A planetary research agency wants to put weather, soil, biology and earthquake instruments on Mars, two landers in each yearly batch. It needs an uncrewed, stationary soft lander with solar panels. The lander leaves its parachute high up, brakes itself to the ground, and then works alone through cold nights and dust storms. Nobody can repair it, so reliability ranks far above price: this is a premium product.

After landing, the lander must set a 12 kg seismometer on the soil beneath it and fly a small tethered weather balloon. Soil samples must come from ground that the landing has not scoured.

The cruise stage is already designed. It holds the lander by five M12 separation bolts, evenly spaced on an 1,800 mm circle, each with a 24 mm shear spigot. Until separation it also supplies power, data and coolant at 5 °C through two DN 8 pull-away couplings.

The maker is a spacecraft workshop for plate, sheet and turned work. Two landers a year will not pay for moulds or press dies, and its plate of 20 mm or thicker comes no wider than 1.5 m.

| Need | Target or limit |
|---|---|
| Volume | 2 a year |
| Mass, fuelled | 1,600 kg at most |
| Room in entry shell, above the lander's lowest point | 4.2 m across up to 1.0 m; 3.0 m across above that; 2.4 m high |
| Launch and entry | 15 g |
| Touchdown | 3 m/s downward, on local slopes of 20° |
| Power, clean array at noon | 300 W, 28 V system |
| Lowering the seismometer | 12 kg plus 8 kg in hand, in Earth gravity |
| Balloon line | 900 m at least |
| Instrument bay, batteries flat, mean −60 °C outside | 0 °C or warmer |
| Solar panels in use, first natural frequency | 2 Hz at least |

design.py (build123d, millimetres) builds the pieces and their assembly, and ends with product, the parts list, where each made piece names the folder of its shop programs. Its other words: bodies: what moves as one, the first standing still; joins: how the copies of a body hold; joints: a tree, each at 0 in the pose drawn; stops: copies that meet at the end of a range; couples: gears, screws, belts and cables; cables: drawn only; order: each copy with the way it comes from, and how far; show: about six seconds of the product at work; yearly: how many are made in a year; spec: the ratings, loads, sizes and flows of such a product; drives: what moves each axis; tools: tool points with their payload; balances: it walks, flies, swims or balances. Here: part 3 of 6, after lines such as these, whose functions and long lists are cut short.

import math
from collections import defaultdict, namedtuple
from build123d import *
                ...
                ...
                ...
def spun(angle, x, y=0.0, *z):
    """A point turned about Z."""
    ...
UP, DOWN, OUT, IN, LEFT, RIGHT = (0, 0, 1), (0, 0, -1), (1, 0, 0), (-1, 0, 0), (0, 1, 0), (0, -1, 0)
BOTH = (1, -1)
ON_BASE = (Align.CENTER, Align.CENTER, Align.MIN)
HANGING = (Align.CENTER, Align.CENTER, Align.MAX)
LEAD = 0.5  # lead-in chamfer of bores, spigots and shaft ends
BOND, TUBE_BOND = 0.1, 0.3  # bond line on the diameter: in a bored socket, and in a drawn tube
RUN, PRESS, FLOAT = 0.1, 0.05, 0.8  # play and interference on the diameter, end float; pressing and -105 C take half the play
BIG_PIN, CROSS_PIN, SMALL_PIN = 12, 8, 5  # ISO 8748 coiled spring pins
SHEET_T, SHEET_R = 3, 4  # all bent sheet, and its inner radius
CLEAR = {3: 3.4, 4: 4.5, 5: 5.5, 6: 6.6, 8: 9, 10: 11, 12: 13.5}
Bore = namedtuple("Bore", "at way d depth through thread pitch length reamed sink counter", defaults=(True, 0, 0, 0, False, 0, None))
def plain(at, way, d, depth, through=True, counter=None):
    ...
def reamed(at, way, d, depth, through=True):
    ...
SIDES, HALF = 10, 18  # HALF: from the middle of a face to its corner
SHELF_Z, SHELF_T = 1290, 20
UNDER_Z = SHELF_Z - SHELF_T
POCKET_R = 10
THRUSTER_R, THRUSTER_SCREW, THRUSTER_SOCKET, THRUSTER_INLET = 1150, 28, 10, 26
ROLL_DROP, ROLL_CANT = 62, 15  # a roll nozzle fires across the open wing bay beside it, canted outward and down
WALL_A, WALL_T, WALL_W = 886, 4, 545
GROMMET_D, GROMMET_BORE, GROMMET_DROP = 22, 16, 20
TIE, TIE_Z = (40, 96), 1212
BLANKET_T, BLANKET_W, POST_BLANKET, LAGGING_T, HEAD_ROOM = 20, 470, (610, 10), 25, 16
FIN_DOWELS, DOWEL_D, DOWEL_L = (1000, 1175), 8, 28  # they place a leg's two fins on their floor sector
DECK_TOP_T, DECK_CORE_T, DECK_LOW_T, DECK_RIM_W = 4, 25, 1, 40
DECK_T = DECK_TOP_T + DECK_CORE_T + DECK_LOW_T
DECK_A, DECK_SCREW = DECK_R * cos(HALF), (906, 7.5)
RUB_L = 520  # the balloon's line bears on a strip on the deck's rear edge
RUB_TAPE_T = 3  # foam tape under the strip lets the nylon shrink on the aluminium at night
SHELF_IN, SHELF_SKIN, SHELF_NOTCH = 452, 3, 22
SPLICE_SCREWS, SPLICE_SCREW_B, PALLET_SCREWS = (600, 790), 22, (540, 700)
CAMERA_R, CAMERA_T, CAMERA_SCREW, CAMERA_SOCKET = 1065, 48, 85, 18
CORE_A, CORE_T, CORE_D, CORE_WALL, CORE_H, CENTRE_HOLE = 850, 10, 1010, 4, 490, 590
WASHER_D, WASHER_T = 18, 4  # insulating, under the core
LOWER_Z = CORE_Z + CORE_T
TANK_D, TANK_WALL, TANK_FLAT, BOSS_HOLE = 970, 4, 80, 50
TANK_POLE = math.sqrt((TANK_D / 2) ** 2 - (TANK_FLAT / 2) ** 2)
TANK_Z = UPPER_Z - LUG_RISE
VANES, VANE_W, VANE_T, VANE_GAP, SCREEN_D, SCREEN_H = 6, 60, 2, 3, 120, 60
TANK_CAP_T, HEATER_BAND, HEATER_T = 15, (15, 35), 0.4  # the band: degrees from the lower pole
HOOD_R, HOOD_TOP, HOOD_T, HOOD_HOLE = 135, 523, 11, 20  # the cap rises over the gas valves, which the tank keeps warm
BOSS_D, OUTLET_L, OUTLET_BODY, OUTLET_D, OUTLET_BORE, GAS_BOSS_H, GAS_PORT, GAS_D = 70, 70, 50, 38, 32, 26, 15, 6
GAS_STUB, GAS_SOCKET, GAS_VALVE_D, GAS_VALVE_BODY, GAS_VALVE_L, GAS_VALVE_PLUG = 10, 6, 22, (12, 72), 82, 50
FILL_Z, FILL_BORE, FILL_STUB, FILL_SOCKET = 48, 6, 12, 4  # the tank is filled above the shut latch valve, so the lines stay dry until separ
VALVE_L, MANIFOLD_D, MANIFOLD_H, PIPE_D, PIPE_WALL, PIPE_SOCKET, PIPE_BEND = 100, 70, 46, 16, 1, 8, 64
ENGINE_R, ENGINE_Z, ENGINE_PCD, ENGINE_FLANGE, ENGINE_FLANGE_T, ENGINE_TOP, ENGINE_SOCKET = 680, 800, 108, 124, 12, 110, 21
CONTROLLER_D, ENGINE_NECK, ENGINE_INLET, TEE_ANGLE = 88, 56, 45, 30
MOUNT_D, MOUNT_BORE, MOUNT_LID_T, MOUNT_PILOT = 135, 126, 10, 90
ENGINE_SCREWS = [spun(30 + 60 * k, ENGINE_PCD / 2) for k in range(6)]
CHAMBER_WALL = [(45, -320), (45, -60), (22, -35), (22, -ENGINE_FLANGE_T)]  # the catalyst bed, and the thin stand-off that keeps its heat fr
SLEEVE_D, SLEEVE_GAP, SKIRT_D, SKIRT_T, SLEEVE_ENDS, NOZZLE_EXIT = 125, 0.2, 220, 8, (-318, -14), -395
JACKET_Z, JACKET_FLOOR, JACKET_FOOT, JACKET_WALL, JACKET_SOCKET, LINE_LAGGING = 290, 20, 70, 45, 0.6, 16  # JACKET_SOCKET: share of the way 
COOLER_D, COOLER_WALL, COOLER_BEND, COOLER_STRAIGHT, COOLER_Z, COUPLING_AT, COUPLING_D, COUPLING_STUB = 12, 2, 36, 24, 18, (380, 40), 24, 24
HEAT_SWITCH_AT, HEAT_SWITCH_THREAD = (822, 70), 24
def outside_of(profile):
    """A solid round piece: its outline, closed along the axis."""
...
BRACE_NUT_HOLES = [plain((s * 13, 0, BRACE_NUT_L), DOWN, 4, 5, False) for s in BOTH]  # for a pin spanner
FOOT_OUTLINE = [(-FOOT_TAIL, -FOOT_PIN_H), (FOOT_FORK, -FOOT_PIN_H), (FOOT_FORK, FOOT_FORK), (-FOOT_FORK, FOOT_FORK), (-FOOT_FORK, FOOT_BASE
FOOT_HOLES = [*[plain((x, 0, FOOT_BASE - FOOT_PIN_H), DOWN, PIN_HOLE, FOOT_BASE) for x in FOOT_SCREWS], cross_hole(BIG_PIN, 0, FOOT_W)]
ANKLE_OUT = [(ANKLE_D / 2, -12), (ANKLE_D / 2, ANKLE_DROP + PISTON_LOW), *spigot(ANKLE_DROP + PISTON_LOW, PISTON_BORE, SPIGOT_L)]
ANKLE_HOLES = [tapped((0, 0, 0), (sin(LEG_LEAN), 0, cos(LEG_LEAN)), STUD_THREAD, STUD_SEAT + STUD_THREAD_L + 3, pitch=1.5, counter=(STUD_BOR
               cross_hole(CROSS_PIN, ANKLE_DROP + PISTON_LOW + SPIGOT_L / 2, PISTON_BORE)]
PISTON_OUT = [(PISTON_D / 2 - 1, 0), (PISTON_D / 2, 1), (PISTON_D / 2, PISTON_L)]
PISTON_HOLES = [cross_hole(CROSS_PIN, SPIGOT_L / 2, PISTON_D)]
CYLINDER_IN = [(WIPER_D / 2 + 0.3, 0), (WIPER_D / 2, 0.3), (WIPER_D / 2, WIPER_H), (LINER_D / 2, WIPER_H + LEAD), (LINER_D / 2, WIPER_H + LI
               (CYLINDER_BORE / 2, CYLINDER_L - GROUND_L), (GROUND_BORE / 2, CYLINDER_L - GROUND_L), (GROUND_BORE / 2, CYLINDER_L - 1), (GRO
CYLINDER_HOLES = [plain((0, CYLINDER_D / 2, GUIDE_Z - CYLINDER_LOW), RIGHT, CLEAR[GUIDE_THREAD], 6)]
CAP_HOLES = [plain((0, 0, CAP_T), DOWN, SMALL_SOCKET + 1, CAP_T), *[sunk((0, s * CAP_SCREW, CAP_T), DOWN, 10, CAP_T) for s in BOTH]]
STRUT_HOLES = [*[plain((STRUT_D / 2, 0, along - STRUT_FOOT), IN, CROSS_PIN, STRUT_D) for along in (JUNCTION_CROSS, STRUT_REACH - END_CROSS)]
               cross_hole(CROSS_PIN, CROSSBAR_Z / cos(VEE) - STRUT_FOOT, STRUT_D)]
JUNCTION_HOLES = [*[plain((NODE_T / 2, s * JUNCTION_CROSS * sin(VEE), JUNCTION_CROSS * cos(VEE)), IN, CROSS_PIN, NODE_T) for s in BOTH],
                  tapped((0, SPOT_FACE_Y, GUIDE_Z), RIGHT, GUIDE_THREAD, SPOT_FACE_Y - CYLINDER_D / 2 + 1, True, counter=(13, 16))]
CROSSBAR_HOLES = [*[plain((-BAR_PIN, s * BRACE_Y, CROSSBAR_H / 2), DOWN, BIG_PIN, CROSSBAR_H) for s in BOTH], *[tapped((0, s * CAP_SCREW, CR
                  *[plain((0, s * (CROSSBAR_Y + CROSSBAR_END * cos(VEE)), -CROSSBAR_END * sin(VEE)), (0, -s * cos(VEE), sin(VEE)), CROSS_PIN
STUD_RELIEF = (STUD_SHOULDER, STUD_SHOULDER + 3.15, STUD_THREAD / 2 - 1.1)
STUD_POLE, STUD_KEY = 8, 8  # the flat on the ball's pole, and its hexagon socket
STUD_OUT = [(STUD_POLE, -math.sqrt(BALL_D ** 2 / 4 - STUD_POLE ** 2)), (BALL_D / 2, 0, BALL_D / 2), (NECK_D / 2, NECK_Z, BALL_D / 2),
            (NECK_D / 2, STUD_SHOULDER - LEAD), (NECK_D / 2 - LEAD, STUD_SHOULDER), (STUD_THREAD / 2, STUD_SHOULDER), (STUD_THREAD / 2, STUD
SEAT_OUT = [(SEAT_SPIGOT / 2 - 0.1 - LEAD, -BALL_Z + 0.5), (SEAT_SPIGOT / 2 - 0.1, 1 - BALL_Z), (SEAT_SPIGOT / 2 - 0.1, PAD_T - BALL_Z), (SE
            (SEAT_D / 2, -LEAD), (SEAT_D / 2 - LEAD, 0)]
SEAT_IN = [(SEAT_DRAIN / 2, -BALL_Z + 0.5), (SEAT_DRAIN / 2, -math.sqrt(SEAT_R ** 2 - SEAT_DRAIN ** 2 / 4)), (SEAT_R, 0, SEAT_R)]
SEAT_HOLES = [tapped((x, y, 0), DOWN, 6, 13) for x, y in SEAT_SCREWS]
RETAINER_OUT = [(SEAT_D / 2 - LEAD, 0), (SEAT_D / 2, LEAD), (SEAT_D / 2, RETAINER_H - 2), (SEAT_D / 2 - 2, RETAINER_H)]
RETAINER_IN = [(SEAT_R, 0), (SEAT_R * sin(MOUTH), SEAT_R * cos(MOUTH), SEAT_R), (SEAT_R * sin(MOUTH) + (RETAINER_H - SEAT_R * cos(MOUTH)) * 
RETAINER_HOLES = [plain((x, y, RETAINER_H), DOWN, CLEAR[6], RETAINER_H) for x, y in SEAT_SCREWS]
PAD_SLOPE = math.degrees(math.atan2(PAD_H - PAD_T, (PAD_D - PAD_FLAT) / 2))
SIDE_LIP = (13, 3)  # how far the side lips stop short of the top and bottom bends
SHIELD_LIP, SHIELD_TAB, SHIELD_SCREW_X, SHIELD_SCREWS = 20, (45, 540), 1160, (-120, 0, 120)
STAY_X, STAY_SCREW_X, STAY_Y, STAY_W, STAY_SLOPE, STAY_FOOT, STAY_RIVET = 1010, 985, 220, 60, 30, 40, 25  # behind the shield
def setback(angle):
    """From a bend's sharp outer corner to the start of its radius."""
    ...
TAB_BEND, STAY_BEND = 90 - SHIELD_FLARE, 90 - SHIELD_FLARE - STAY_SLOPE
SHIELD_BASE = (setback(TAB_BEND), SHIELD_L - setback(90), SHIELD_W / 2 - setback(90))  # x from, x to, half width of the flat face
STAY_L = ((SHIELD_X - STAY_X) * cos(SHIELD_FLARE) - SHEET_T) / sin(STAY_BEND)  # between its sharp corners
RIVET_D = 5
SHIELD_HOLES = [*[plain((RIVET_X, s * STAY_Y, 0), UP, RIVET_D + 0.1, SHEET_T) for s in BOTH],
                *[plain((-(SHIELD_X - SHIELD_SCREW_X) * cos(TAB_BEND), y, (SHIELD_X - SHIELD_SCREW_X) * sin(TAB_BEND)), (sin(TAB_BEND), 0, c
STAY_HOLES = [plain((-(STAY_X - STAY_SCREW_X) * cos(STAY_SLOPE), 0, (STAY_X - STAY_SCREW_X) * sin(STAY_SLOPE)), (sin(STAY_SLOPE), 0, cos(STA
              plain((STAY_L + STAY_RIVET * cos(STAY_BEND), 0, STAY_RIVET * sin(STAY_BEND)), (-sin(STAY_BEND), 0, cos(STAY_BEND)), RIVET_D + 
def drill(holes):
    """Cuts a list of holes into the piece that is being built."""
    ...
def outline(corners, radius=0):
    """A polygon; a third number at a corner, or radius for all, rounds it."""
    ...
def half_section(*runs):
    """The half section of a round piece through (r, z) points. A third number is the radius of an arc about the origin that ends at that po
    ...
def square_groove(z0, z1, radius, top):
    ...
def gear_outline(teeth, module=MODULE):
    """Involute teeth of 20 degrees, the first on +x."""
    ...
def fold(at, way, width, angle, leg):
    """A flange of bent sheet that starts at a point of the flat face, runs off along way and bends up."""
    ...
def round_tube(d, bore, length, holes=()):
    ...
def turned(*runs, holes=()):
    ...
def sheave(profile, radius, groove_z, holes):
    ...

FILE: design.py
def make_fold_sheave():
    return sheave(FOLD_SHEAVE_OUT, FOLD_SHEAVE_R, FOLD_GROOVE_Z, FOLD_SHEAVE_HOLES)


def make_root_sheave():
    return sheave(ROOT_SHEAVE_OUT, ROOT_SHEAVE_R, ROOT_GROOVE_Z, ROOT_SHEAVE_HOLES)


def make_fold_pin():
    return turned(outside_of(FOLD_PIN_OUT), holes=FOLD_PIN_HOLES)


def make_live_axle():
    return turned(outside_of(LIVE_AXLE_OUT), holes=LIVE_AXLE_HOLES)


def sector_blank(crown=0.0):
    """The fan and the hub; crown lifts the fan's arc clear of the teeth."""
    tip = MODULE * (SECTOR_TEETH + 2) / 2
    start, end = SECTOR_FAN
    lean = math.degrees(math.acos(ROOT_KNUCKLE_R / tip))
    with BuildSketch() as sketch:
        with BuildLine():
            ThreePointArc(spun(start, tip), spun((start + end) / 2, tip + crown), spun(end, tip))
            Line(spun(end, tip), spun(end + lean, ROOT_KNUCKLE_R))
            ThreePointArc(spun(end + lean, ROOT_KNUCKLE_R), spun((start + end) / 2 + 180, ROOT_KNUCKLE_R), spun(start - lean, ROOT_KNUCKLE_R))
            Line(spun(start - lean, ROOT_KNUCKLE_R), spun(start, tip))
        make_face()
    return sketch.sketch


def stop_slot():
    with BuildSketch() as sketch:
        SlotArc(Edge.make_three_point_arc(*[spun(a, DOG_R, 0, 0) for a in (SLOT_ENDS[0], sum(SLOT_ENDS) / 2, SLOT_ENDS[1])]), SLOT_W)
    return sketch.sketch


def make_sector_gear():
    with BuildPart() as gear:
        with BuildSketch():
            add(gear_outline(SECTOR_TEETH))
            add(sector_blank(0.5), mode=Mode.INTERSECT)
        extrude(amount=SECTOR_W)
        extrude(stop_slot(), SLOT_DEPTH, dir=UP, mode=Mode.SUBTRACT)
        drill([reamed((0, 0, SECTOR_W), DOWN, ROOT_BORE, SECTOR_W), *SECTOR_HOLES])
    return gear.part


def make_pinion():
    with BuildPart() as pinion:
        extrude(gear_outline(PINION_TEETH), PINION_W, dir=UP)
        revolve(half_section([(0, PINION_W), *PINION_OUT[2:], (0, PINION_L)]), Axis.Z)
        revolve(half_section(outside_of(PINION_IN)), Axis.Z, mode=Mode.SUBTRACT)
        Box(KEY_TOP, KEY, PINION_L, align=(Align.MIN, Align.CENTER, Align.MIN), mode=Mode.SUBTRACT)
        drill(PINION_HOLES)
    return pinion.part


def bracket_outline(drive):
    """A foot under the shelf and a boss beyond its edge; the drive bracket runs on down round the gearhead."""
    foot, low = BRACKET_FOOT - ROOT_X, BRACKET_TOP - 28
    with BuildSketch() as sketch:
        with BuildLine():
            Polyline((foot, low), (foot, BRACKET_TOP), (BRACKET_LIP, BRACKET_TOP), spun(140, BRACKET_R))
            if drive:
                lean = math.degrees(math.asin((MOTOR_RING_R - BRACKET_R) / MESH))
                ring = lambda a: Vector(spun(a, MOTOR_RING_R)) + Vector(0, -MESH)
                ThreePointArc(spun(140, BRACKET_R), spun(90, BRACKET_R), spun(lean, BRACKET_R))
                Line(spun(lean, BRACKET_R), ring(lean))
                ThreePointArc(ring(lean), ring(-90), ring(-125))
                Line(ring(-125), (foot, low))
            else:
                ThreePointArc(spun(140, BRACKET_R), spun(45, BRACKET_R), spun(-30, BRACKET_R))
                Polyline(spun(-30, BRACKET_R), (0, low), (foot, low))
        make_face()
        fillet(sketch.vertices().sort_by_distance((BRACKET_LIP, BRACKET_TOP, 0))[0], 8)
    return sketch.sketch


def make_drive_bracket():
    with BuildPart() as bracket:
        extrude(bracket_outline(True), BRACKET_W, dir=UP)
        drill([reamed((0, 0, 0), UP, ROOT_BORE, BRACKET_W), reamed((0, 0, BRACKET_W), DOWN, ROOT_BORE, 1),
               plain((0, -MESH, 0), UP, GEARHEAD_D + 1, BRACKET_W - MOTOR_WALL, False), reamed((0, -MESH, BRACKET_W - MOTOR_WALL), UP, MOTOR_PILOT, MOTOR_WALL),
               *DRIVE_BRACKET_HOLES])
    return bracket.part


def make_idle_bracket():
    with BuildPart() as bracket:
        extrude(bracket_outline(False), BRACKET_W, dir=UP)
        drill([reamed((0, 0, 0), UP, AXLE_D, BRACKET_W), *IDLE_BRACKET_HOLES])
    return bracket.part


# ================================================================ legs
def socket_hole(at, way, d, depth, through=False):
    return Bore(at, way, d + BOND, depth, through, sink=d + BOND + 2 * LEAD)


def make_junction():
    with BuildPart() as junction:
        with BuildSketch(Plane.YZ):
            add(outline(JUNCTION_OUTLINE))
        extrude(amount=NODE_T / 2, both=True)
        fillet(junction.edges().sort_by(SortBy.LENGTH)[-4:], JUNCTION_ROUND)
        with BuildSketch(Plane((0, SPOT_FACE_Y, GUIDE_Z), z_dir=LEFT)):
            Circle(SPOT_FACE_D / 2)
        extrude(amount=SPOT_FACE_DEPTH, mode=Mode.SUBTRACT)
        drill([socket_hole((0, 0, JUNCTION_H), DOWN, CYLINDER_D, JUNCTION_H, True), *JUNCTION_HOLES,
               *[socket_hole((0, s * ARM_L * sin(VEE), ARM_L * cos(VEE)), (0, -s * sin(VEE), -cos(VEE)), STRUT_D, ARM_L - STRUT_FOOT) for s in BOTH]])
    return junction.part


def fork_pocket(side):
    """In the crossbar's inner face, for a brace's rod end."""
    return outline([(side * BRACE_Y + s * FORK_POCKET[0] / 2, t * FORK_GAP / 2) for s, t in ((-1, -1), (1, -1), (1, 1), (-1, 1))], FORK_R)


def make_crossbar():
    with BuildPart() as bar:
        with BuildSketch(Plane.YZ):
            add(outline(CROSSBAR_OUTLINE))
        extrude(amount=CROSSBAR_T / 2, both=True)
        fillet(bar.edges().filter_by(Axis.Y), CROSSBAR_ROUND)
        with BuildSketch(Plane.YZ.offset(-CROSSBAR_T / 2)):
            add([fork_pocket(s) for s in BOTH])
        extrude(amount=FORK_POCKET[1], mode=Mode.SUBTRACT)
        drill([socket_hole((0, 0, -CROSSBAR_H / 2), UP, CYLINDER_D, CROSSBAR_H, True), *CROSSBAR_HOLES,
               *[plain((0, s * (CROSSBAR_Y + 40 * sin(VEE)), 40 * cos(VEE)), (0, -s * sin(VEE), -cos(VEE)), STRUT_D + BOND, 80) for s in BOTH]])
    return bar.part


def make_strut():
    return round_tube(STRUT_D, STRUT_D - 2 * STRUT_WALL, STRUT_L, STRUT_HOLES)


def strut_end_pin(side):
    way = spun(90 - side * STRUT_ROLL, 1, 0, 0)
    across = STRUT_D - 2 * STRUT_WALL
    return plain((-way[0] * across / 2, -way[1] * across / 2, -END_CROSS), way, CROSS_PIN, across)


def make_left_strut_end():
    """Its slanted face passes through the origin, parallel to the fin; the bearing's centre lies on the strut's axis."""
    with BuildPart() as end:
        revolve(half_section(outside_of(STRUT_END_OUT)), Axis.Z)
        split(bisect_by=Plane((0, 0, 0), z_dir=SWIVEL_WAY))
        drill([*SWIVEL_HOLES, strut_end_pin(1)])
    return end.part


def make_right_strut_end():
    with BuildPart() as end:
        add(mirror(make_left_strut_end(), Plane.XZ, mode=Mode.PRIVATE))
    return end.part


def make_brace():
    return turned(outside_of(BRACE_OUT), holes=BRACE_HOLES)


def make_brace_rod():
    return turned(outside_of(BRACE_ROD_OUT), holes=BRACE_ROD_HOLES)


def make_brace_nut():
    return turned(BRACE_NUT_OUT, [(BRACE_NUT_BORE / 2, 0), (BRACE_NUT_BORE / 2, BRACE_NUT_L)], holes=BRACE_NUT_HOLES)


def make_brace_foot():
    with BuildPart() as foot:
        with BuildSketch(Plane.XZ):
            add(outline(FOOT_OUTLINE))
        extrude(amount=FOOT_W / 2, both=True)
        with BuildSketch(Plane.XY.offset(FOOT_SLOT[1])):
            SlotCenterPoint((FOOT_FORK, 0), (FOOT_SLOT[0], 0), FORK_GAP)
        extrude(amount=FOOT_PIN_H + FOOT_FORK, mode=Mode.SUBTRACT)
        drill(FOOT_HOLES)
    return foot.part


def make_cylinder():
    return turned([(CYLINDER_D / 2, 0), (CYLINDER_D / 2, CYLINDER_L)], CYLINDER_IN, holes=CYLINDER_HOLES)


def make_cylinder_cap():
    with BuildPart() as cap:
        with BuildSketch():
            RectangleRounded(*CAP, 20)
        extrude(amount=CAP_T)
        drill(CAP_HOLES)
    return cap.part


def keyway_outline():
    with BuildSketch() as sketch:
        SlotCenterPoint((0, sum(KEYWAY_ENDS) / 2), (0, KEYWAY_ENDS[1]), KEYWAY_W)
    return sketch.sketch


def make_piston():
    with BuildPart() as keyway:
        with BuildSketch(Plane.XZ.offset(KEYWAY_DEPTH - PISTON_D / 2)):
            add(keyway_outline())
        extrude(amount=-KEYWAY_DEPTH)
        fillet(keyway.edges().group_by(Axis.Y)[0], LEAD)
    with BuildPart() as piston:
        revolve(half_section(PISTON_OUT, [(PISTON_BORE / 2, 0), (PISTON_BORE / 2, PISTON_L)]), Axis.Z)
        revolve(square_groove(*BAND_GROOVE, PISTON_D), Axis.Z, mode=Mode.SUBTRACT)
        add(keyway.part, mode=Mode.SUBTRACT)
        drill(PISTON_HOLES)
    return piston.part


def make_ram():
    return round_tube(RAM_D, RAM_D - 2 * RAM_WALL, RAM_L)


def make_ankle():
    with BuildPart() as ankle:
        revolve(half_section(outside_of(ANKLE_OUT)), Axis.Z)
        split(bisect_by=Plane((0, 0, 0), z_dir=ANKLE_HOLES[0].way))
        drill(ANKLE_HOLES)
    return ankle.part


def make_ball_stud():
    with BuildPart() as stud:
        revolve(half_section(outside_of(STUD_OUT)), Axis.Z)
        revolve(square_groove(*STUD_RELIEF, NECK_D), Axis.Z, mode=Mode.SUBTRACT)
        drill([plain((0, 0, STUD_OUT[0][1]), UP, STUD_KEY, 13, False)])
        with BuildSketch(Plane.XY.offset(STUD_OUT[0][1])):
            RegularPolygon(STUD_KEY / 2 + 0.01, 6, major_radius=False)
        extrude(amount=STUD_KEY, mode=Mode.SUBTRACT)
    return stud.part


def make_ball_seat():
    return turned(SEAT_OUT, SEAT_IN, holes=SEAT_HOLES)


def make_retainer():
    return turned(RETAINER_OUT, RETAINER_IN, holes=RETAINER_HOLES)


def pad_line(lift):
    """The dish's section, lift above its sole: the flat, the bend and the cone."""
    start, radius = PAD_FLAT / 2 - PAD_BEND * tan(PAD_SLOPE / 2), PAD_BEND - lift
    bend = [(start + radius * sin(a), PAD_BEND - radius * cos(a)) for a in (0, PAD_SLOPE / 2, PAD_SLOPE)]
    return [(SEAT_SPIGOT / 2, lift), *bend, (PAD_D / 2 - lift * sin(PAD_SLOPE), PAD_H - PAD_T + lift * cos(PAD_SLOPE))]


def make_footpad():
    with BuildPart() as pad:
        with BuildSketch(Plane.XZ):
            with BuildLine():
                sole, top = pad_line(0), pad_line(PAD_T)
                for line in (sole, top):
                    Line(*line[:2])
                    ThreePointArc(*line[1:4])
                    Line(*line[3:])
                Line(sole[0], top[0])
                Line(sole[-1], top[-1])
            make_face()
        revolve(axis=Axis.Z)
    return pad.part


def make_shield():
    """x runs down the slope from the top bend's sharp corner; the flanges fold toward the engine."""
    x0, x1, half = SHIELD_BASE
    with BuildPart() as shield:
        extrude(outline([(x0, -half), (x1, -half), (x1, half), (x0, half)]), SHEET_T)
        add(fold((x0, 0, 0), IN, SHIELD_TAB[1], TAB_BEND, SHIELD_TAB[0]))
        add(fold((x1, 0, 0), OUT, 2 * half - 2 * SHEET_T, 90, SHIELD_LIP))
        for s in BOTH:
            add(fold(((x0 + SIDE_LIP[0] + x1 - SIDE_LIP[1]) / 2, s * half, 0), (0, s, 0), x1 - x0 - sum(SIDE_LIP), 90, SHIELD_LIP))
        drill(SHIELD_HOLES)
    return shield.part


def make_stay():
    x0, x1 = setback(STAY_SLOPE), STAY_L - setback(STAY_BEND)
    with BuildPart() as stay:
        extrude(outline([(x0, -STAY_W / 2), (x1, -STAY_W / 2), (x1, STAY_W / 2), (x0, STAY_W / 2)]), SHEET_T)
        add(fold((x0, 0, 0), IN, STAY_W, STAY_SLOPE, STAY_FOOT))
        add(fold((x1, 0, 0), OUT, STAY_W, STAY_BEND, STAY_FOOT))
        drill(STAY_HOLES)
    return stay.part


# ================================================================ winch, reel and electronics
def make_drum():
    with BuildPart() as drum:
        revolve(half_section(outside_of([(r, -z) for r, z in DRUM_END[::-1]] + DRUM_END)), Axis.Z)
        revolve(square_groove(-DRUM_W / 2, DRUM_W / 2, DRUM_D / 2, DRUM_FLANGE), Axis.Z, mode=Mode.SUBTRACT)
        drill(DRUM_HOLES)
    return drum.part


def cheek_outline():
    with BuildSketch() as sketch:
        Circle(CHEEK_R)
        Rectangle(2 * CHEEK_R, WINCH_H, align=(Align.CENTER, Align.MAX))
    return sketch.sketch

def make_cheek():
    with BuildPart() as cheek:
        extrude(cheek_outline(), CHEEK_T)
        drill([reamed((0, 0, 0), UP, BEARING_SEAT, BEARING_W + 0.1, False), reamed((0, 0, CHEEK_T), DOWN, WINCH_PILOT, CHEEK_T), *CHEEK_HOLES])
    return cheek.part


def make_fairlead():
    """Closes the idle bearing, and leads the line off the drum through its eye."""
    bend = FAIRLEAD_H - setback(90)
    with BuildPart() as fairlead:
        extrude(outline([(-FAIRLEAD_BACK, -FAIRLEAD_W / 2, POCKET_R), (bend, -FAIRLEAD_W / 2), (bend, FAIRLEAD_W / 2), (-FAIRLEAD_BACK, FAIRLEAD_W / 2, POCKET_R)]), SHEET_T)
        add(fold((bend, 0, 0), OUT, FAIRLEAD_W, 90, EYE_Z + EYE_EDGE - setback(90)))
        drill(FAIRLEAD_HOLES)
    return fairlead.part


def reel_cheek_outline(side):
    return outline([(-side * x, y, r) for x, y, r in REEL_CHEEK_OUTLINE])


def reel_cheek(side, holes):
    with BuildPart() as cheek:
        extrude(reel_cheek_outline(side), CHEEK_T)
        drill([*reel_cheek_seats(side).values(), *holes])
    return cheek.part


def make_left_reel_cheek():
    return reel_cheek(1, [h for h in CHEEK_HOLES if h.way != UP])


def make_right_reel_cheek():
    return reel_cheek(-1, [reamed((0, 0, CHEEK_T), DOWN, WINCH_PILOT, CHEEK_T), *CHEEK_HOLES])


def make_traverse_pinion():
    with BuildPart() as pinion:
        revolve(half_section(outside_of(WIND_SHANK_OUT)), Axis.Z)
        with BuildSketch(Plane.XY.offset(WIND_PINION_Z)):
            add(gear_outline(WIND_PINION_TEETH, WIND_MODULE))
        extrude(amount=WIND_PINION_W, dir=UP)
    return pinion.part


def make_traverse_gear():
    with BuildPart() as gear:
        extrude(gear_outline(WIND_GEAR_TEETH, WIND_MODULE), WIND_GEAR_W, dir=UP)
        revolve(half_section(outside_of(WIND_GEAR_OUT[2:])), Axis.Z)
        drill(WIND_GEAR_HOLES)
    return gear.part


def make_traverse_carriage():
    with BuildPart() as carriage:
        extrude(outline(CARRIAGE_OUTLINE), CARRIAGE_W)
        drill([*CARRIAGE_BORES, *CARRIAGE_HOLES, CARRIAGE_EYE_HOLE])
    return carriage.part


def make_well_tube():
    return round_tube(WELL_D, WELL_D - 2 * WELL_WALL, WELL_L, WELL_HOLES)


def make_well_lid():
    return round_tube(WELL_D, TETHER_D + 12, BLANKET_T)


def make_pallet():
    with BuildPart() as pallet:
        extrude(outline(PALLET_OUTLINE, 20), PALLET_T)
        drill(PALLET_HOLES)
    return pallet.part


def make_antenna_arm():
    with BuildPart() as arm:
        with BuildSketch():
            SlotCenterPoint(((PALLET_SCREWS[0] + ANTENNA_AT[0]) / 2, 0), (ANTENNA_AT[0], 0), ARM_W)
        extrude(amount=PALLET_T)
        drill(ARM_HOLES)
    return arm.part


def case_pockets(case):
    """Size and floor of the room, and of the well between the board's ledges."""
    length, width = case.l - 2 * CASE_END, case.w - 2 * CASE_SIDE
    return [((length, width), BOARD_Z), ((length, width - 2 * CASE_LEDGE[0]), CASE_FLOOR)]


def board_case(case):
    """Its open side is screwed against the structure, which closes it."""
    with BuildPart() as box:
        with BuildSketch():
            RectangleRounded(case.l, case.w, 4)
        extrude(amount=case.h)
        for size, floor in case_pockets(case):
            with BuildSketch(Plane.XY.offset(floor)):
                RectangleRounded(*size, CASE_R)
            extrude(amount=case.h, mode=Mode.SUBTRACT)
        drill(case_holes(case))
    return box.part


def bare_board(case):
    with BuildPart() as board:
        with BuildSketch():
            Rectangle(*case.board[:2])
            with Locations(board_screws(case)):
                Circle(1.6, mode=Mode.SUBTRACT)
        extrude(amount=case.board[2])
    return board.part


def make_drive_box():
    return board_case(DRIVE_BOX)


def make_power_box():
    return board_case(POWER_BOX)


def make_drive_board():
    return bare_board(DRIVE_BOX)


def make_power_board():
    return bare_board(POWER_BOX)


# ================================================================ bought parts, to their outside sizes
CAP_HEAD = {3: 5.5, 4: 7, 5: 8.5, 6: 10, 8: 13, 10: 16, 12: 18}
KEY_SIZE = {3: 2.5, 4: 3, 5: 4, 6: 5, 8: 6, 10: 8, 12: 10}


def make_screw(kind, d, length):
    tip = [(d / 2 - LEAD, -length), (d / 2, LEAD - length)]
    head = {"Cap": [(d / 2, 0), (CAP_HEAD[d] / 2, 0), (CAP_HEAD[d] / 2, 0.9 * d), (0.45 * CAP_HEAD[d], d)],
            "Button": [(d / 2, 0), (0.95 * d, 0), (0.95 * d, 0.1 * d), (0.8 * d, 0.35 * d), (0.45 * d, 0.55 * d)],
            "Countersunk": [(d / 2, -0.62 * d), (1.12 * d, 0)], "Set": [(d / 2, 0)]}[kind]
    with BuildPart() as screw:
        revolve(half_section(outside_of(tip + head)), Axis.Z)
        with BuildSketch(Plane.XY.offset(head[-1][1])):
            RegularPolygon(KEY_SIZE[d] / 2 if kind == "Cap" else 0.28 * d, 6, major_radius=False)
        extrude(amount=-0.45 * d, mode=Mode.SUBTRACT)
    return screw.part


def make_shoulder_screw():
    end = -SHOULDER_L - SHOULDER_THREAD
    with BuildPart() as screw:
        revolve(half_section(outside_of([(5, end), (6, end + 1), (6, -SHOULDER_L), (SHOULDER_D / 2 - 0.02, -SHOULDER_L), (SHOULDER_D / 2 - 0.02, 0), (12, 0), (12, 10), (11, 11)])), Axis.Z)
        with BuildSketch(Plane.XY.offset(11)):
            RegularPolygon(4, 6, major_radius=False)
        extrude(amount=-6, mode=Mode.SUBTRACT)
    return screw.part


def make_nut():
    with BuildPart() as nut:
        with BuildSketch():
            RegularPolygon(9, 6, major_radius=False)
            Circle(6, mode=Mode.SUBTRACT)
        extrude(amount=10.8)
    return nut.part


def make_nut_washer():
    return round_tube(24, 13, NUT_WASHER_T)


def make_spacer():
    return round_tube(SPACER_D, SHOULDER_D + 0.1, SPACER_T)


def ball_zone(d, width):
    """The middle of a ball, between two faces."""
    r = math.sqrt(d * d - width * width) / 2
    return [(r, -width / 2), (r, width / 2, d / 2)]


def make_swivel_ring():
    r, half = SWIVEL_D / 2, SWIVEL_W / 2
    return turned([(r - LEAD, -half), (r, LEAD - half), (r, half - LEAD), (r - LEAD, half)], ball_zone(SWIVEL_BALL + 0.04, SWIVEL_W))


def make_swivel_ball():
    return turned(ball_zone(SWIVEL_BALL, SWIVEL_BALL_W), [(SHOULDER_D / 2, s * SWIVEL_BALL_W / 2) for s in (-1, 1)])


def make_rod_end():
    """About its ball; the eye looks along X, and the shank points to -z."""
    with BuildPart() as end:
        revolve(half_section(outside_of([(5, -ROD_END_L), (6, 1 - ROD_END_L), (6, ROD_END_THREAD - ROD_END_L), (5.5, ROD_END_THREAD - ROD_END_L), (5.5, 0)])), Axis.Z)
        with BuildSketch(Plane.YZ):
            Circle(ROD_END_D / 2)
        extrude(amount=ROD_END_T / 2, both=True)
        Sphere(ROD_BALL / 2 + 0.02, rotation=(0, 90, 0), mode=Mode.SUBTRACT)
    return end.part


def make_rod_end_ball():
    half = ROD_BALL_W / 2
    return turned([(ROD_BALL_NECK / 2, -half), *ball_zone(ROD_BALL, math.sqrt(ROD_BALL ** 2 - ROD_BALL_NECK ** 2)), (ROD_BALL_NECK / 2, half)], [(BIG_PIN / 2, -half), (BIG_PIN / 2, half)])


def make_crush_ring(length):
    return round_tube(RING_D, RING_BORE, length)


def make_guide_screw():
    with BuildPart() as screw:
        revolve(half_section(outside_of([(DOG_D / 2, -GUIDE_L), (DOG_D / 2, DOG_L - GUIDE_L), (GUIDE_THREAD / 2, DOG_L + 1.75 - GUIDE_L), (GUIDE_THREAD / 2, 0)])), Axis.Z)
        with BuildSketch():
            RegularPolygon(3, 6, major_radius=False)
        extrude(amount=-5, mode=Mode.SUBTRACT)
    return screw.part


def make_spring_pin(d, length):
    """As it sits in its hole; free, it is 4% larger."""
    return turned([(0.44 * d, 0), (d / 2, 0.2 * d), (d / 2, length - 0.2 * d), (0.44 * d, length)], [(0.25 * d, 0), (0.25 * d, length)])


def make_dowel():
    return turned(outside_of([(0.4 * DOWEL_D, 0), (DOWEL_D / 2, 0.1 * DOWEL_D), (DOWEL_D / 2, DOWEL_L - 0.1 * DOWEL_D), (0.4 * DOWEL_D, DOWEL_L)]))


def make_insulating_washer():
    return round_tube(WASHER_D, CLEAR[8], WASHER_T)


def make_rivet():
    grip = 2 * SHEET_T
    return turned(outside_of([(1, -grip - 3), (3.3, -grip - 1.9), (4.35, -grip), (RIVET_D / 2, -grip), (RIVET_D / 2, 0), (4.35, 0), (3.3, 1.9), (1, 3)]))


def make_bearing_inner():
    return round_tube(BEARING_RING, BEARING_ID, BEARING_W)


def make_bearing_outer():
    return round_tube(BEARING_OD, BEARING_RING + 0.2, BEARING_W)


def make_grommet(hole=GROMMET_D, wall=WALL_T):
    lip, seat, bore = hole / 2 + 3, hole / 2, (hole - GROMMET_D + GROMMET_BORE) / 2
    return turned([(seat, -2), (seat + 1, 0), (seat, 0), (seat, wall), (lip, wall), (lip, wall + 2)], [(bore, -2), (bore, wall + 2)])


def make_wiper():
    lip = PISTON_D / 2 - 0.4
    return turned([(WIPER_D / 2, 0), (WIPER_D / 2, WIPER_H)], [(lip, 0), (lip, 1.5), (PISTON_D / 2 + 1, WIPER_H)])


def make_liner():
    r = LINER_D / 2 + 0.03
    return turned([(r, 0), (r, LINER_L - 1.5), (r - LEAD, LINER_L)], [(PISTON_D / 2 + 0.05, 0), (PISTON_D / 2 + 0.05, LINER_L)])


def make_guide_band():
    return round_tube(GROUND_BORE - RUN, BAND_SEAT, BAND_W)


def make_connector():
    with BuildPart() as plug:
        Cylinder(PORT_THREAD / 2, CASE_END, align=HANGING)
        with BuildSketch():
            RegularPolygon(PLUG_D / 2 + 0.5, 6, major_radius=False)
        extrude(amount=5)
        Cylinder(PLUG_D / 2, PLUG_L - 15, align=ON_BASE)
        Cylinder(PLUG_D / 2 - 3, PLUG_L, align=ON_BASE)  # cable gland
    return plug.part


def make_umbilical():
    """Its mating face looks down."""
    return turned(outside_of([(UMBILICAL_D / 2, -45), (UMBILICAL_D / 2, 0), (UMBILICAL_THREAD / 2, 0), (UMBILICAL_THREAD / 2, CORE_T), (SOCKET_D / 2, CORE_T), (SOCKET_D / 2, CORE_T + 15)]))


def make_deck_honeycomb():
    with BuildPart() as core:
        with BuildSketch():
            RegularPolygon((DECK_A - DECK_RIM_W - 0.5) / cos(HALF), SIDES)
        extrude(amount=DECK_CORE_T)
    return core.part


def make_wing_honeycomb(length=SKIN_L):
    with BuildPart() as core:
        with BuildSketch():
            with Locations((length / 2, 0)):
                Rectangle(length - 2 * RAIL - 1, CROSS_L - 2)
            with Locations((CUP_X, 0)):
                Circle(CUP_D / 2 + 1, mode=Mode.SUBTRACT)
            with Locations((TERMINAL_X, 0)):
                Circle(TERMINAL_D / 2 + 1, mode=Mode.SUBTRACT)
        extrude(amount=RAIL)
    return core.part


def make_cells(length=SKIN_L):
    with BuildPart() as cells:
        with Locations((length / 2, 0, 0)):
            Box(length - 4, CROSS_L - 4, CELL_T, align=ON_BASE)
        with Locations((CUP_X, 0, 0)):
            Cylinder(CUP_FLANGE / 2 + 1, CELL_T, align=ON_BASE, mode=Mode.SUBTRACT)
        with Locations((TERMINAL_X, 0, 0)):
            Cylinder(TERMINAL_D / 2, RAIL + 2 * SKIN_T + 2.2, align=HANGING)
    return cells.part


def make_cartridge():
    return turned(outside_of([(CARTRIDGE_D / 2, 0), (CARTRIDGE_D / 2, CARTRIDGE_H)]))


def make_touchdown_switch():
    """Its spigot lies in the ram, and its socket stands through the cylinder's cap."""
    return turned(outside_of([*spigot(0, RAM_D - 2 * RAM_WALL, -SWITCH_SPIGOT)[::-1], (RAM_D / 2, 0), (RAM_D / 2, SWITCH_H),
                              (SMALL_SOCKET / 2, SWITCH_H), (SMALL_SOCKET / 2, SWITCH_H + CAP_T + SOCKET_L)]))


def make_bolt_catcher():
    """It hangs under the tip panel's cup; its spring is inside."""
    end = -CATCHER_FLOOR - BOLT_STROKE - BOLT_D
    return turned([(CUP_D / 2 - 2, 0), (CUP_D / 2 - 2, -CATCHER_FLOOR), (10, -CATCHER_FLOOR - 3), (10, end - 3), (KEY_HOLE / 2, end - 3)],
                  [(CONE_D / 2 + 0.1, 0), (CONE_D / 2 - CONE_H - 0.1, -CONE_H - 0.2), (CLEAR[BOLT_D] / 2, -CONE_H - 0.2), (CLEAR[BOLT_D] / 2, -CATCHER_FLOOR), (7, -CATCHER_FLOOR), (7, end), (KEY_HOLE / 2, end)])


def make_hold_down_bolt():
    length = CATCHER_FLOOR + 6 * FOLD_OFFSET + BOLT_GRIP
    with BuildPart() as bolt:
        revolve(half_section(outside_of([(CAP_HEAD[BOLT_D] / 2, -BOLT_D), (CAP_HEAD[BOLT_D] / 2, 0), (BOLT_D / 2, 0), (BOLT_D / 2, length - 1), (BOLT_D / 2 - 1, length)])), Axis.Z)
        with BuildSketch(Plane.XY.offset(-BOLT_D)):
            RegularPolygon(KEY_SIZE[BOLT_D] / 2, 6, major_radius=False)
        extrude(amount=0.55 * BOLT_D, mode=Mode.SUBTRACT)
    return bolt.part


def make_release_nut():
    top = NUT_SEAT - FOLD_OFFSET
    with BuildPart() as nut:
        revolve(half_section(outside_of([(NUT_D / 2, 0), (NUT_D / 2, top), (CONE_D / 2, top), (CONE_D / 2 - CONE_H, top + CONE_H)])), Axis.Z)
        with BuildSketch():
            RectangleRounded(NUT_D + 2, ANCHOR_W, 6)
        extrude(amount=NUT_FLANGE)
        add_socket(spun(NUT_PLUG, NUT_D / 2, 0, NUT_SOCKET), spun(NUT_PLUG, *OUT), SMALL_SOCKET)
        drill([plain((0, 0, top + CONE_H), DOWN, CLEAR[BOLT_D], BOLT_GRIP + 3, False), *[plain((0, s * NUT_SCREW, 0), UP, CLEAR[5], NUT_FLANGE) for s in BOTH]])
    return nut.part


def make_junction_block():
    with BuildPart() as block:
        with BuildSketch():
            RectangleRounded(*BLOCK[:2], 5)
        extrude(amount=-BLOCK[2])
        add_socket((-BLOCK[0] / 2, 0, -PORT_DROP), IN)
        for k in (-1, 0, 1):
            add_socket((BLOCK[0] / 2, k * BLOCK_PITCH, -PORT_DROP), OUT)
        drill([plain((0, s * BLOCK_SCREW, 0), DOWN, CLEAR[5], BLOCK[2]) for s in BOTH])
    return block.part


def make_outlet_screen():
    r = SCREEN_D / 2
    return turned([(r, 0), (r, SCREEN_H), (0, SCREEN_H)], [(r - 1, 0), (r - 1, SCREEN_H - 1), (0, SCREEN_H - 1)],
                  holes=[plain(spun(360 / VANES * (k + 0.5), r, 0, SCREEN_H / 2 - 5), spun(360 / VANES * (k + 0.5), *IN), 40, 6) for k in range(VANES)])


def make_tank_cap():
    edge, walls = math.degrees(math.acos((UNDER_Z - TANK_Z) / (TANK_D / 2))), []
    for r, hood, top in ((TANK_D / 2 + TANK_CAP_T, HOOD_R + TANK_CAP_T, HOOD_TOP), (TANK_D / 2, HOOD_R, HOOD_TOP - HOOD_T)):
        walls.append([(0, top), (hood, top), (hood, math.sqrt(r * r - hood * hood)), (r * sin(edge), r * cos(edge), r)])
    return turned(*walls, holes=[plain(spun(s * 4 * HALF, HOOD_R - 2, 0, TANK_POLE + GAS_PORT), spun(s * 4 * HALF, *OUT), HOOD_HOLE, TANK_CAP_T + 2) for s in BOTH])


def make_tank_heater():
    first, last = HEATER_BAND
    return turned(*[[(r * sin(first), r * cos(first)), (r * sin(last), r * cos(last), r)] for r in (TANK_D / 2 + HEATER_T, TANK_D / 2)])


def jacket_socket(out=0):
    """A point in front of the jacket's inner wall."""
    foot, wall = Vector(JACKET_FOOT, 0, JACKET_FLOOR), Vector(CENTRE_HOLE / 2 - JACKET_FOOT, 0, WELL_Z - JACKET_Z - JACKET_FLOOR)
    return foot + wall * JACKET_SOCKET + wall.cross(Vector(LEFT)).normalized() * out


def make_valve_jacket():
    """A shut funnel under the deck's middle hole. It goes on when the tank has been filled."""
    height = WELL_Z - JACKET_Z
    with BuildPart() as jacket:
        revolve(half_section([(0, 0), (JACKET_FOOT + JACKET_WALL - JACKET_FLOOR, 0), (CENTRE_HOLE / 2 + JACKET_WALL, height), (CENTRE_HOLE / 2, height),
                              (JACKET_FOOT, JACKET_FLOOR), (0, JACKET_FLOOR)]), Axis.Z)
        add_socket(jacket_socket(), jacket_socket(1) - jacket_socket())
    return jacket.part


def make_engine_sleeve():
    """One of two half shells; its shoulder hangs on the catalyst bed."""
    low, high = SLEEVE_ENDS
    bed, *shoulder, neck = [(r + SLEEVE_GAP, z + SLEEVE_GAP / 2) for r, z in CHAMBER_WALL]
    with BuildPart() as sleeve:
        revolve(half_section([(SKIRT_D / 2, NOZZLE_EXIT), (SKIRT_D / 2, low + SKIRT_T), (SLEEVE_D / 2, low + SKIRT_T), (SLEEVE_D / 2, high)],
                             [(SKIRT_D / 2 - SKIRT_T, NOZZLE_EXIT), (SKIRT_D / 2 - SKIRT_T, low), (bed[0], low), *shoulder, (neck[0], high)]), Axis.Z, 180)
    return sleeve.part


def make_heat_switch():
    """Its thread sits in the deck, and its foot on the floor."""
    with BuildPart() as switch:
        revolve(half_section(outside_of([(10, -WASHER_T), (10, 0), (HEAT_SWITCH_THREAD / 2, 0), (HEAT_SWITCH_THREAD / 2, CORE_T), (14, CORE_T), (14, CORE_T + 35)])), Axis.Z)
        with BuildSketch(Plane.XY.offset(CORE_T)):
            RegularPolygon(15, 6, major_radius=False)
        extrude(amount=10)
    return switch.part


def make_coolant_coupling():
    """It stands through the deck, its mouth down and its weld stub toward +x."""
    bore, low = COOLER_D - 2 * COOLER_WALL, -CORE_T - 45
    with BuildPart() as coupling:
        revolve(half_section(outside_of([(COUPLING_D / 2 - 2, low), (COUPLING_D / 2, low + 2), (COUPLING_D / 2, 0), (18, 0), (18, 4), (13, 4), (13, COOLER_Z + 10)])), Axis.Z)
        add(Solid.make_cylinder(COOLER_D / 2, COUPLING_STUB, Plane((0, 0, COOLER_Z), z_dir=OUT)))
        drill([plain((0, 0, low), UP, bore + 2, COOLER_Z - low + bore / 2 + 1, False), plain((COUPLING_STUB, 0, COOLER_Z), IN, bore, COUPLING_STUB, False)])
    return coupling.part


def make_bay_heater():
    with BuildPart() as heater:
        Cylinder(24, 120, align=ON_BASE)
        with Locations([(0, 0, z) for z in range(0, 120, 23)]):
            Cylinder(30, 5, align=ON_BASE)  # fins
        drill(POST_THREADS)
    return heater.part


def make_line():
    return round_tube(LINE_D, DRUM_D, DRUM_W - 0.4)


def make_tether():
    """Its turns on the winch's drum."""
    return round_tube(DRUM_D + 2 * TETHER_D, DRUM_D, TETHER_END)


def make_rubbing_strip():
    with BuildPart() as strip:
        with BuildSketch(Plane.XZ):
            Circle(DECK_T / 2)
            split(bisect_by=Plane.YZ)
        extrude(amount=RUB_L / 2, both=True)
    return strip.part


def make_strip_tape():
    with BuildPart() as tape:
        with BuildSketch(Plane.YZ):
            Rectangle(RUB_L, DECK_CORE_T)
        extrude(amount=RUB_TAPE_T)
    return tape.part


def make_harness_tie():
    """Round the cables that pass a corner post."""
    with BuildPart() as tie:
        with BuildSketch(Plane.XZ):
            RectangleRounded(*TIE, 6)
            RectangleRounded(TIE[0] - 4, TIE[1] - 4, 4, mode=Mode.SUBTRACT)
        extrude(amount=4.5, both=True)
    return tie.part


def make_edge_guard():
    with BuildPart() as guard:
        add(round_tube(2 * SHELF_NOTCH, 2 * SHELF_NOTCH - 3, SHELF_T))
        split(bisect_by=Plane.YZ)
    return guard.part


def make_eyelet(d=5):
    seat, bore = (EYE_D - BOND) / 2, d / 2
    return turned([(seat, -SHEET_T), (seat, 0), (seat + 2, 0), (seat + 2, 2)], [(bore + 1, -SHEET_T), (bore, 1 - SHEET_T), (bore, 1), (bore + 1, 2)])


def make_diamond_screw():
    seat, end = WIND_BEARING_ID / 2 - 0.01, WIND_GEAR_Y + WIND_GEAR_L
    idle_end = [(seat - LEAD, -DIAMOND_END[-1][1] - LEAD), *[(r, -z) for r, z in DIAMOND_END[::-1]]]
    gear_end = [*DIAMOND_END, (seat, DIAMOND_END[-1][1]), (seat, end - LEAD), (seat - LEAD, end)]
    return turned(outside_of(idle_end + gear_end), holes=[plain((seat, 0, WIND_GEAR_Y + WIND_PIN_Z), IN, WIND_PIN, 2 * seat)])

def make_traverse_nut():
    """Its flange stands on z = 0, and its sleeve hangs under it."""
    r, end = WIND_NUT_D / 2 - 0.02, WIND_NUT_FLANGE - WIND_NUT_L
    with BuildPart() as nut:
        with BuildSketch():
            RectangleRounded(CARRIAGE_H, CARRIAGE_H, CARRIAGE_ROUND)
        extrude(amount=WIND_NUT_FLANGE)
        revolve(half_section(outside_of([(r - LEAD, end), (r, end + LEAD), (r, 0)])), Axis.Z)
        drill([plain((0, 0, end), UP, DIAMOND_D + RUN, WIND_NUT_L), *[plain((x, y, 0), UP, CLEAR[4], WIND_NUT_FLANGE) for x, y in WIND_NUT_SCREWS]])
    return nut.part


def make_traverse_rod():
    r = WIND_ROD_D / 2
    return turned(outside_of([(r - LEAD, 0), (r, LEAD), (r, WIND_ROD_L - LEAD), (r - LEAD, WIND_ROD_L)]))


def make_traverse_bearing_inner():
    return round_tube(WIND_BEARING_RING, WIND_BEARING_ID, WIND_BEARING_W)


def make_traverse_bearing_outer():
    return round_tube(WIND_BEARING_OD, WIND_BEARING_RING + 0.2, WIND_BEARING_W)


def make_slip_ring():
    flange = SLIP_RING_FLANGE
    return turned([(TETHER_BORE / 2, 0), (FAIRLEAD_BACK, 0), (FAIRLEAD_BACK, flange), (SLIP_RING_D / 2, flange), (SLIP_RING_D / 2, SLIP_RING_L), (0, SLIP_RING_L), (0, SLIP_RING_L - 4),
                   (TETHER_BORE / 2, SLIP_RING_L - 4)], holes=[plain((x, y, 0), UP, CLEAR[4], flange) for x, y in WINCH_MOTOR_SCREWS])


def make_slip_ring_rotor():
    r = (TETHER_BORE - BOND) / 2
    return turned(outside_of([(r - LEAD, -25), (r, LEAD - 25), (r, SLIP_RING_L - 4.1)]))


def threads(spots, way, d, length):
    """Tapped holes of a bought part."""
    return [Bore(at, way, d, length, False) for at in spots]


ROOT_MOTOR_THREADS = threads([(x, y, 0) for x, y in MOTOR_SCREWS], DOWN, 5, 12)
ENGINE_THREADS = threads([(x, y, 0) for x, y in ENGINE_SCREWS], DOWN, 6, ENGINE_FLANGE_T)
THRUSTER_THREADS = threads([(0, s * THRUSTER_SCREW, 0) for s in BOTH], DOWN, 6, 14)
BAY_THREADS = threads([(x - BAY_A, y, 0) for x, y in BAY_SCREWS], UP, 8, 18)
SLOT_THREADS = threads([(s * SLOT_SCREW, 0, 0) for s in BOTH], UP, 8, 18)
POST_THREADS = threads([(s * POST_FOOT, 0, 0) for s in BOTH], UP, 8, 18)
CANISTER_THREADS = threads([(s * CANISTER_SCREW, 0, 0) for s in BOTH], UP, 6, 18)
STEM_THREADS = threads([(0, 0, 0)], UP, 6, 18)
LAUNCHER_THREADS = threads([(s * LAUNCHER_SCREW, 0, 0) for s in BOTH], UP, 6, 15)
BARREL = Plane((0, 0, BARREL_Z), x_dir=LEFT, z_dir=(cos(BARREL_RISE), 0, sin(BARREL_RISE))).offset(-BARREL_L / 2)
BARREL_UNION, BARREL_PLUG = ((0, BARREL_D / 2, z) for z in (25, 60))
ROOT_SHAFT_SEAT = MOTOR_WALL + ROOT_FLANGE - 0.9  # from the gearhead's face to the pinion
BATTERY_H, RADAR_H, LAB_H, STACK_H, BOTTLE_H, LOWER_SOCKET = 220, 220, 420, 440, 430, 150
BOTTLE_D, UNION_D, VALVE_COIL = 145, 12, 72


def add_socket(at, way, d=SOCKET_D):
    add(Solid.make_cylinder(d / 2, SOCKET_L + 5, Plane(at, z_dir=way).offset(-5)))


def make_root_gearmotor():
    """Pilot, slip clutch, gearhead, motor, brake, encoder and socket."""
    r, end = GEARHEAD_D / 2, -MOTOR_L - SOCKET_L
    return turned([(0, end), (SOCKET_D / 2, end), (SOCKET_D / 2, -MOTOR_L), (20, -MOTOR_L), (20, -215), (24, -215), (24, -190), (25, -190), (25, -92), (r, -90), (r, 0),
                   (MOTOR_PILOT / 2 - 0.01, 0), (MOTOR_PILOT / 2 - 0.01, 4), (8.6, 4), (8.6, -15), (0, -15)], holes=ROOT_MOTOR_THREADS)


def make_root_motor_shaft():
    end = ROOT_SHAFT_SEAT + PINION_L
    with BuildPart() as shaft:
        revolve(half_section(outside_of([(8.5, -14.9), (8.5, ROOT_SHAFT_SEAT), (MOTOR_SHAFT / 2 - 0.005, ROOT_SHAFT_SEAT), (MOTOR_SHAFT / 2 - 0.005, end - LEAD), (MOTOR_SHAFT / 2 - LEAD, end)])), Axis.Z)
        with Locations((0, 0, ROOT_SHAFT_SEAT + 2)):
            Box(KEY_TOP - 0.3, KEY - 0.02, PINION_L - 6, align=(Align.MIN, Align.CENTER, Align.MIN))
    return shaft.part


def make_winch_gearmotor():
    with BuildPart() as motor:
        revolve(half_section([(0, -WINCH_MOTOR_L), (17, -WINCH_MOTOR_L), (17, -105), (20, -105), (20, -62), (21, -60), (21, -5), (32, -5), (32, 0), (WINCH_PILOT / 2 - 0.01, 0),
                              (WINCH_PILOT / 2 - 0.01, 3), (WINCH_SHAFT / 2 + 0.1, 3), (WINCH_SHAFT / 2 + 0.1, -15), (0, -15)]), Axis.Z)
        add_socket((-17, 0, 13 - WINCH_MOTOR_L), IN)
        drill([plain((x, y, 0), DOWN, CLEAR[4], 5) for x, y in WINCH_MOTOR_SCREWS])
    return motor.part


def make_winch_motor_shaft():
    with BuildPart() as shaft:
        revolve(half_section(outside_of([(WINCH_SHAFT / 2 - 0.01, -14.9), (WINCH_SHAFT / 2 - 0.01, 31.5), (WINCH_SHAFT / 2 - LEAD, 32)])), Axis.Z)
        drill([plain((WINCH_SHAFT / 2, 0, CHEEK_Y + CHEEK_T - DRUM_PIN_Z), IN, SMALL_PIN, WINCH_SHAFT)])
    return shaft.part


def make_angle_sensor():
    with BuildPart() as case:
        with BuildSketch():
            Circle(SENSOR_D / 2)
        extrude(amount=-SENSOR_L)
        with BuildSketch():
            add(outline([(0, 0), (-32, -14), (-32, -27), (-10, -31)]))
        extrude(amount=-3)
        add_socket((0, 0, -SENSOR_L), DOWN, SMALL_SOCKET)
        drill([plain((0, 0, 0), DOWN, 31, ROOT_FLANGE + 0.5, False), plain((0, 0, 0), DOWN, 14.2, SENSOR_L - 2, False), *[plain((x, y, 0), DOWN, CLEAR[3], 3) for x, y in SENSOR_SCREWS]])
    return case.part


def make_sensor_rotor():
    return round_tube(14, SENSOR_STUB + BOND / 2, 12.9)


def make_latch_valve():
    with BuildPart() as valve:
        revolve(half_section([(OUTLET_D / 2, 0), (OUTLET_D / 2, 20), (38, 20), (38, VALVE_L - 20), (OUTLET_D / 2, VALVE_L - 20), (OUTLET_D / 2, VALVE_L)],
                             [(OUTLET_BORE / 2, 0), (OUTLET_BORE / 2, VALVE_L)]), Axis.Z)
        add(Solid.make_cylinder(20, VALVE_COIL - 25, Plane((25, 0, VALVE_L / 2), z_dir=OUT)))  # coil
    return valve.part


def make_fill_valve():
    return turned([(FILL_STUB / 2, 0), (FILL_STUB / 2, 10), (11, 10), (11, 38), (0, 38)], [(FILL_BORE / 2, 0), (FILL_BORE / 2, 12), (0, 12)])


def make_gas_valve():
    """From the stub in the tank's boss to the stub for the line."""
    first, last = GAS_VALVE_BODY
    with BuildPart() as valve:
        revolve(half_section(outside_of([(GAS_STUB / 2, 0), (GAS_STUB / 2, first), (GAS_VALVE_D / 2, first), (GAS_VALVE_D / 2, last), (GAS_D / 2, last), (GAS_D / 2, GAS_VALVE_L)])), Axis.Z)
        add_socket((GAS_VALVE_D / 2, 0, GAS_VALVE_PLUG), OUT, SMALL_SOCKET)
        drill([plain((0, 0, 0), UP, 4, 20, False), plain((0, 0, GAS_VALVE_L), DOWN, 4, 20, False)])
    return valve.part


def make_engine():
    """Its cool end, about the flange's face: pilot, throttle valve with the inlet and two tees to the thrusters, and controller."""
    r, neck, head = CONTROLLER_D / 2, ENGINE_NECK / 2, ENGINE_INLET + 20
    with BuildPart() as engine:
        revolve(half_section(outside_of([(ENGINE_FLANGE / 2, -ENGINE_FLANGE_T), (ENGINE_FLANGE / 2, 0), (MOUNT_PILOT / 2, 0), (MOUNT_PILOT / 2, 7), (r, 8), (neck, 8), (neck, head), (r, head), (r, ENGINE_TOP)])), Axis.Z)
        add(Solid.make_cylinder(PIPE_D / 2, r - neck + 5, Plane((-r, 0, ENGINE_INLET), z_dir=OUT)))
        for s in BOTH:
            add_socket(spun(s * TEE_ANGLE, neck, 0, ENGINE_INLET), spun(s * TEE_ANGLE, *OUT), UNION_D)
            for t in BOTH:
                add_socket((t * ENGINE_SOCKET, s * ENGINE_SOCKET, ENGINE_TOP), UP, SMALL_SOCKET)
        add_socket((0, 0, ENGINE_TOP), UP)
        drill([*ENGINE_THREADS, plain((-r, 0, ENGINE_INLET), OUT, PIPE_D - 2 * PIPE_WALL, 30, False)])
    return engine.part


def make_engine_chamber():
    """Its hot end: nozzle, catalyst bed and stand-off."""
    return turned([(0, -320), (18, -325), (55, -355), (83, NOZZLE_EXIT), (85, NOZZLE_EXIT), (58, -353), (40, -328), *CHAMBER_WALL, (0, -ENGINE_FLANGE_T)])


def roll_jet(side):
    return Vector(sin(ROLL_CANT) * cos(ROLL_CANT), side * cos(ROLL_CANT) ** 2, -sin(ROLL_CANT))


def make_pitch_thruster():
    """One nozzle fires down, and one rolls the lander against the pod at the next corner."""
    with BuildPart() as thruster:
        revolve(half_section([(0, -70), (8, -75), (30, -105), (35, -105), (38, -95), (38, 0), (0, 0)]), Axis.Z)
        nozzle = Plane((0, 0, -ROLL_DROP), z_dir=roll_jet(-1)).offset(30)
        add(Solid.make_cone(9, 18, 30, nozzle))
        add(Solid.make_cone(6, 16, 22, nozzle.offset(8)), mode=Mode.SUBTRACT)
        add_socket((-38, 0, -THRUSTER_SOCKET), IN, SMALL_SOCKET)
        drill(THRUSTER_THREADS)
    return thruster.part


def make_roll_thrusters():
    with BuildPart() as pod:
        with BuildSketch():
            RectangleRounded(76, 150, 20)
        extrude(amount=-100)
        fillet(pod.edges().group_by(Axis.Z)[0], 8)
        add(Solid.make_cone(4, 20, 40, Plane((0, 75, -ROLL_DROP), z_dir=roll_jet(1)).offset(-30)), mode=Mode.SUBTRACT)  # nozzle
        add_socket((-38, 0, -THRUSTER_SOCKET), IN, SMALL_SOCKET)
        drill(THRUSTER_THREADS)
    return pod.part


def make_camera():
    with BuildPart() as camera:
        Box(2 * CAMERA_SCREW + 16, 30, 4, align=HANGING)
        with BuildSketch():
            RectangleRounded(150, 62, 6)
        extrude(amount=-150)
        Cylinder(28, 178, align=HANGING)  # scanning head
        add_socket((-75, CAMERA_SOCKET, -120), IN, SMALL_SOCKET)
        drill([plain((s * CAMERA_SCREW, 0, 0), DOWN, CLEAR[5], 4) for s in BOTH])
    return camera.part


def make_unit(height, slices):
    """An avionics or science unit of the upper bay: a stack of slices on a flange, with a row of sockets outward."""
    with BuildPart() as unit:
        Box(UNIT_L, 2 * UNIT_SCREW[1] + 20, UNIT_FLANGE, align=ON_BASE)
        Box(UNIT_L - 6, UNIT_W - 6, height - 3, align=ON_BASE)
        with GridLocations(0, UNIT_W / slices, 1, slices):
            Box(UNIT_L, UNIT_W / slices - 3, height, align=ON_BASE)
        for s in BOTH:
            add_socket((0, s * (UNIT_W / 2 - 1.5), 40), (0, s, 0))
        for k in range(-3, 4):
            add_socket((UNIT_L / 2 - 3, k * SOCKET_PITCH, 80), OUT)
        drill([plain((x, y, 0), UP, CLEAR[6], UNIT_FLANGE) for x, y in UNIT_SCREWS])
    return unit.part


def bay_unit(height, tiers, horn=0):
    with BuildPart() as unit:
        Box(254, 274, height - 2, align=ON_BASE)
        with Locations([(0, 0, k * height / tiers) for k in range(tiers)]):
            Box(260, 280, height / tiers - 3, align=ON_BASE)
        if horn:
            Cylinder(WINDOW_D / 2 - 1, horn, align=HANGING)
        add_socket((130, 0, LOWER_SOCKET), OUT)
        drill(BAY_THREADS)
    return unit.part


def make_battery():
    return bay_unit(BATTERY_H, 2)


def make_radar():
    return bay_unit(RADAR_H, 1, LOWER_Z - WELL_Z)


def make_soil_laboratory():
    return bay_unit(LAB_H, 4, LOWER_Z - WELL_Z)


def make_experiment_stack():
    with BuildPart() as stack:
        Box(154, 104, STACK_H - 4, align=ON_BASE)
        with Locations([(0, 0, k * STACK_H / 4) for k in range(4)]):
            Box(160, 110, STACK_H / 4 - 4, align=ON_BASE)
        add_socket((80, 0, LOWER_SOCKET), OUT)
        drill(SLOT_THREADS)
    return stack.part


def make_sampler():
    """It takes soil and air from the hose, and blows them on through a tube to the two laboratories above."""
    with BuildPart() as sampler:
        add(make_experiment_stack())
        for y in (0, SOCKET_PITCH):
            add_socket((80, y, STACK_H - 50), OUT, UNION_D)
    return sampler.part


def make_launcher():
    """Head and hose are stowed behind its lid."""
    with BuildPart() as launcher:
        Box(2 * LAUNCHER_SCREW + 30, 40, BARREL_Z - 20, align=ON_BASE)
        add(Solid.make_cylinder(BARREL_D / 2, BARREL_L, BARREL))
        add(Solid.make_cylinder(BARREL_D / 2 + 3, 10, BARREL.offset(BARREL_L - 10)))  # lid
        for at, d in ((BARREL_UNION, UNION_D), (BARREL_PLUG, SMALL_SOCKET)):
            add_socket(BARREL.from_local_coords(at), BARREL.y_dir, d)
        drill(LAUNCHER_THREADS)
    return launcher.part
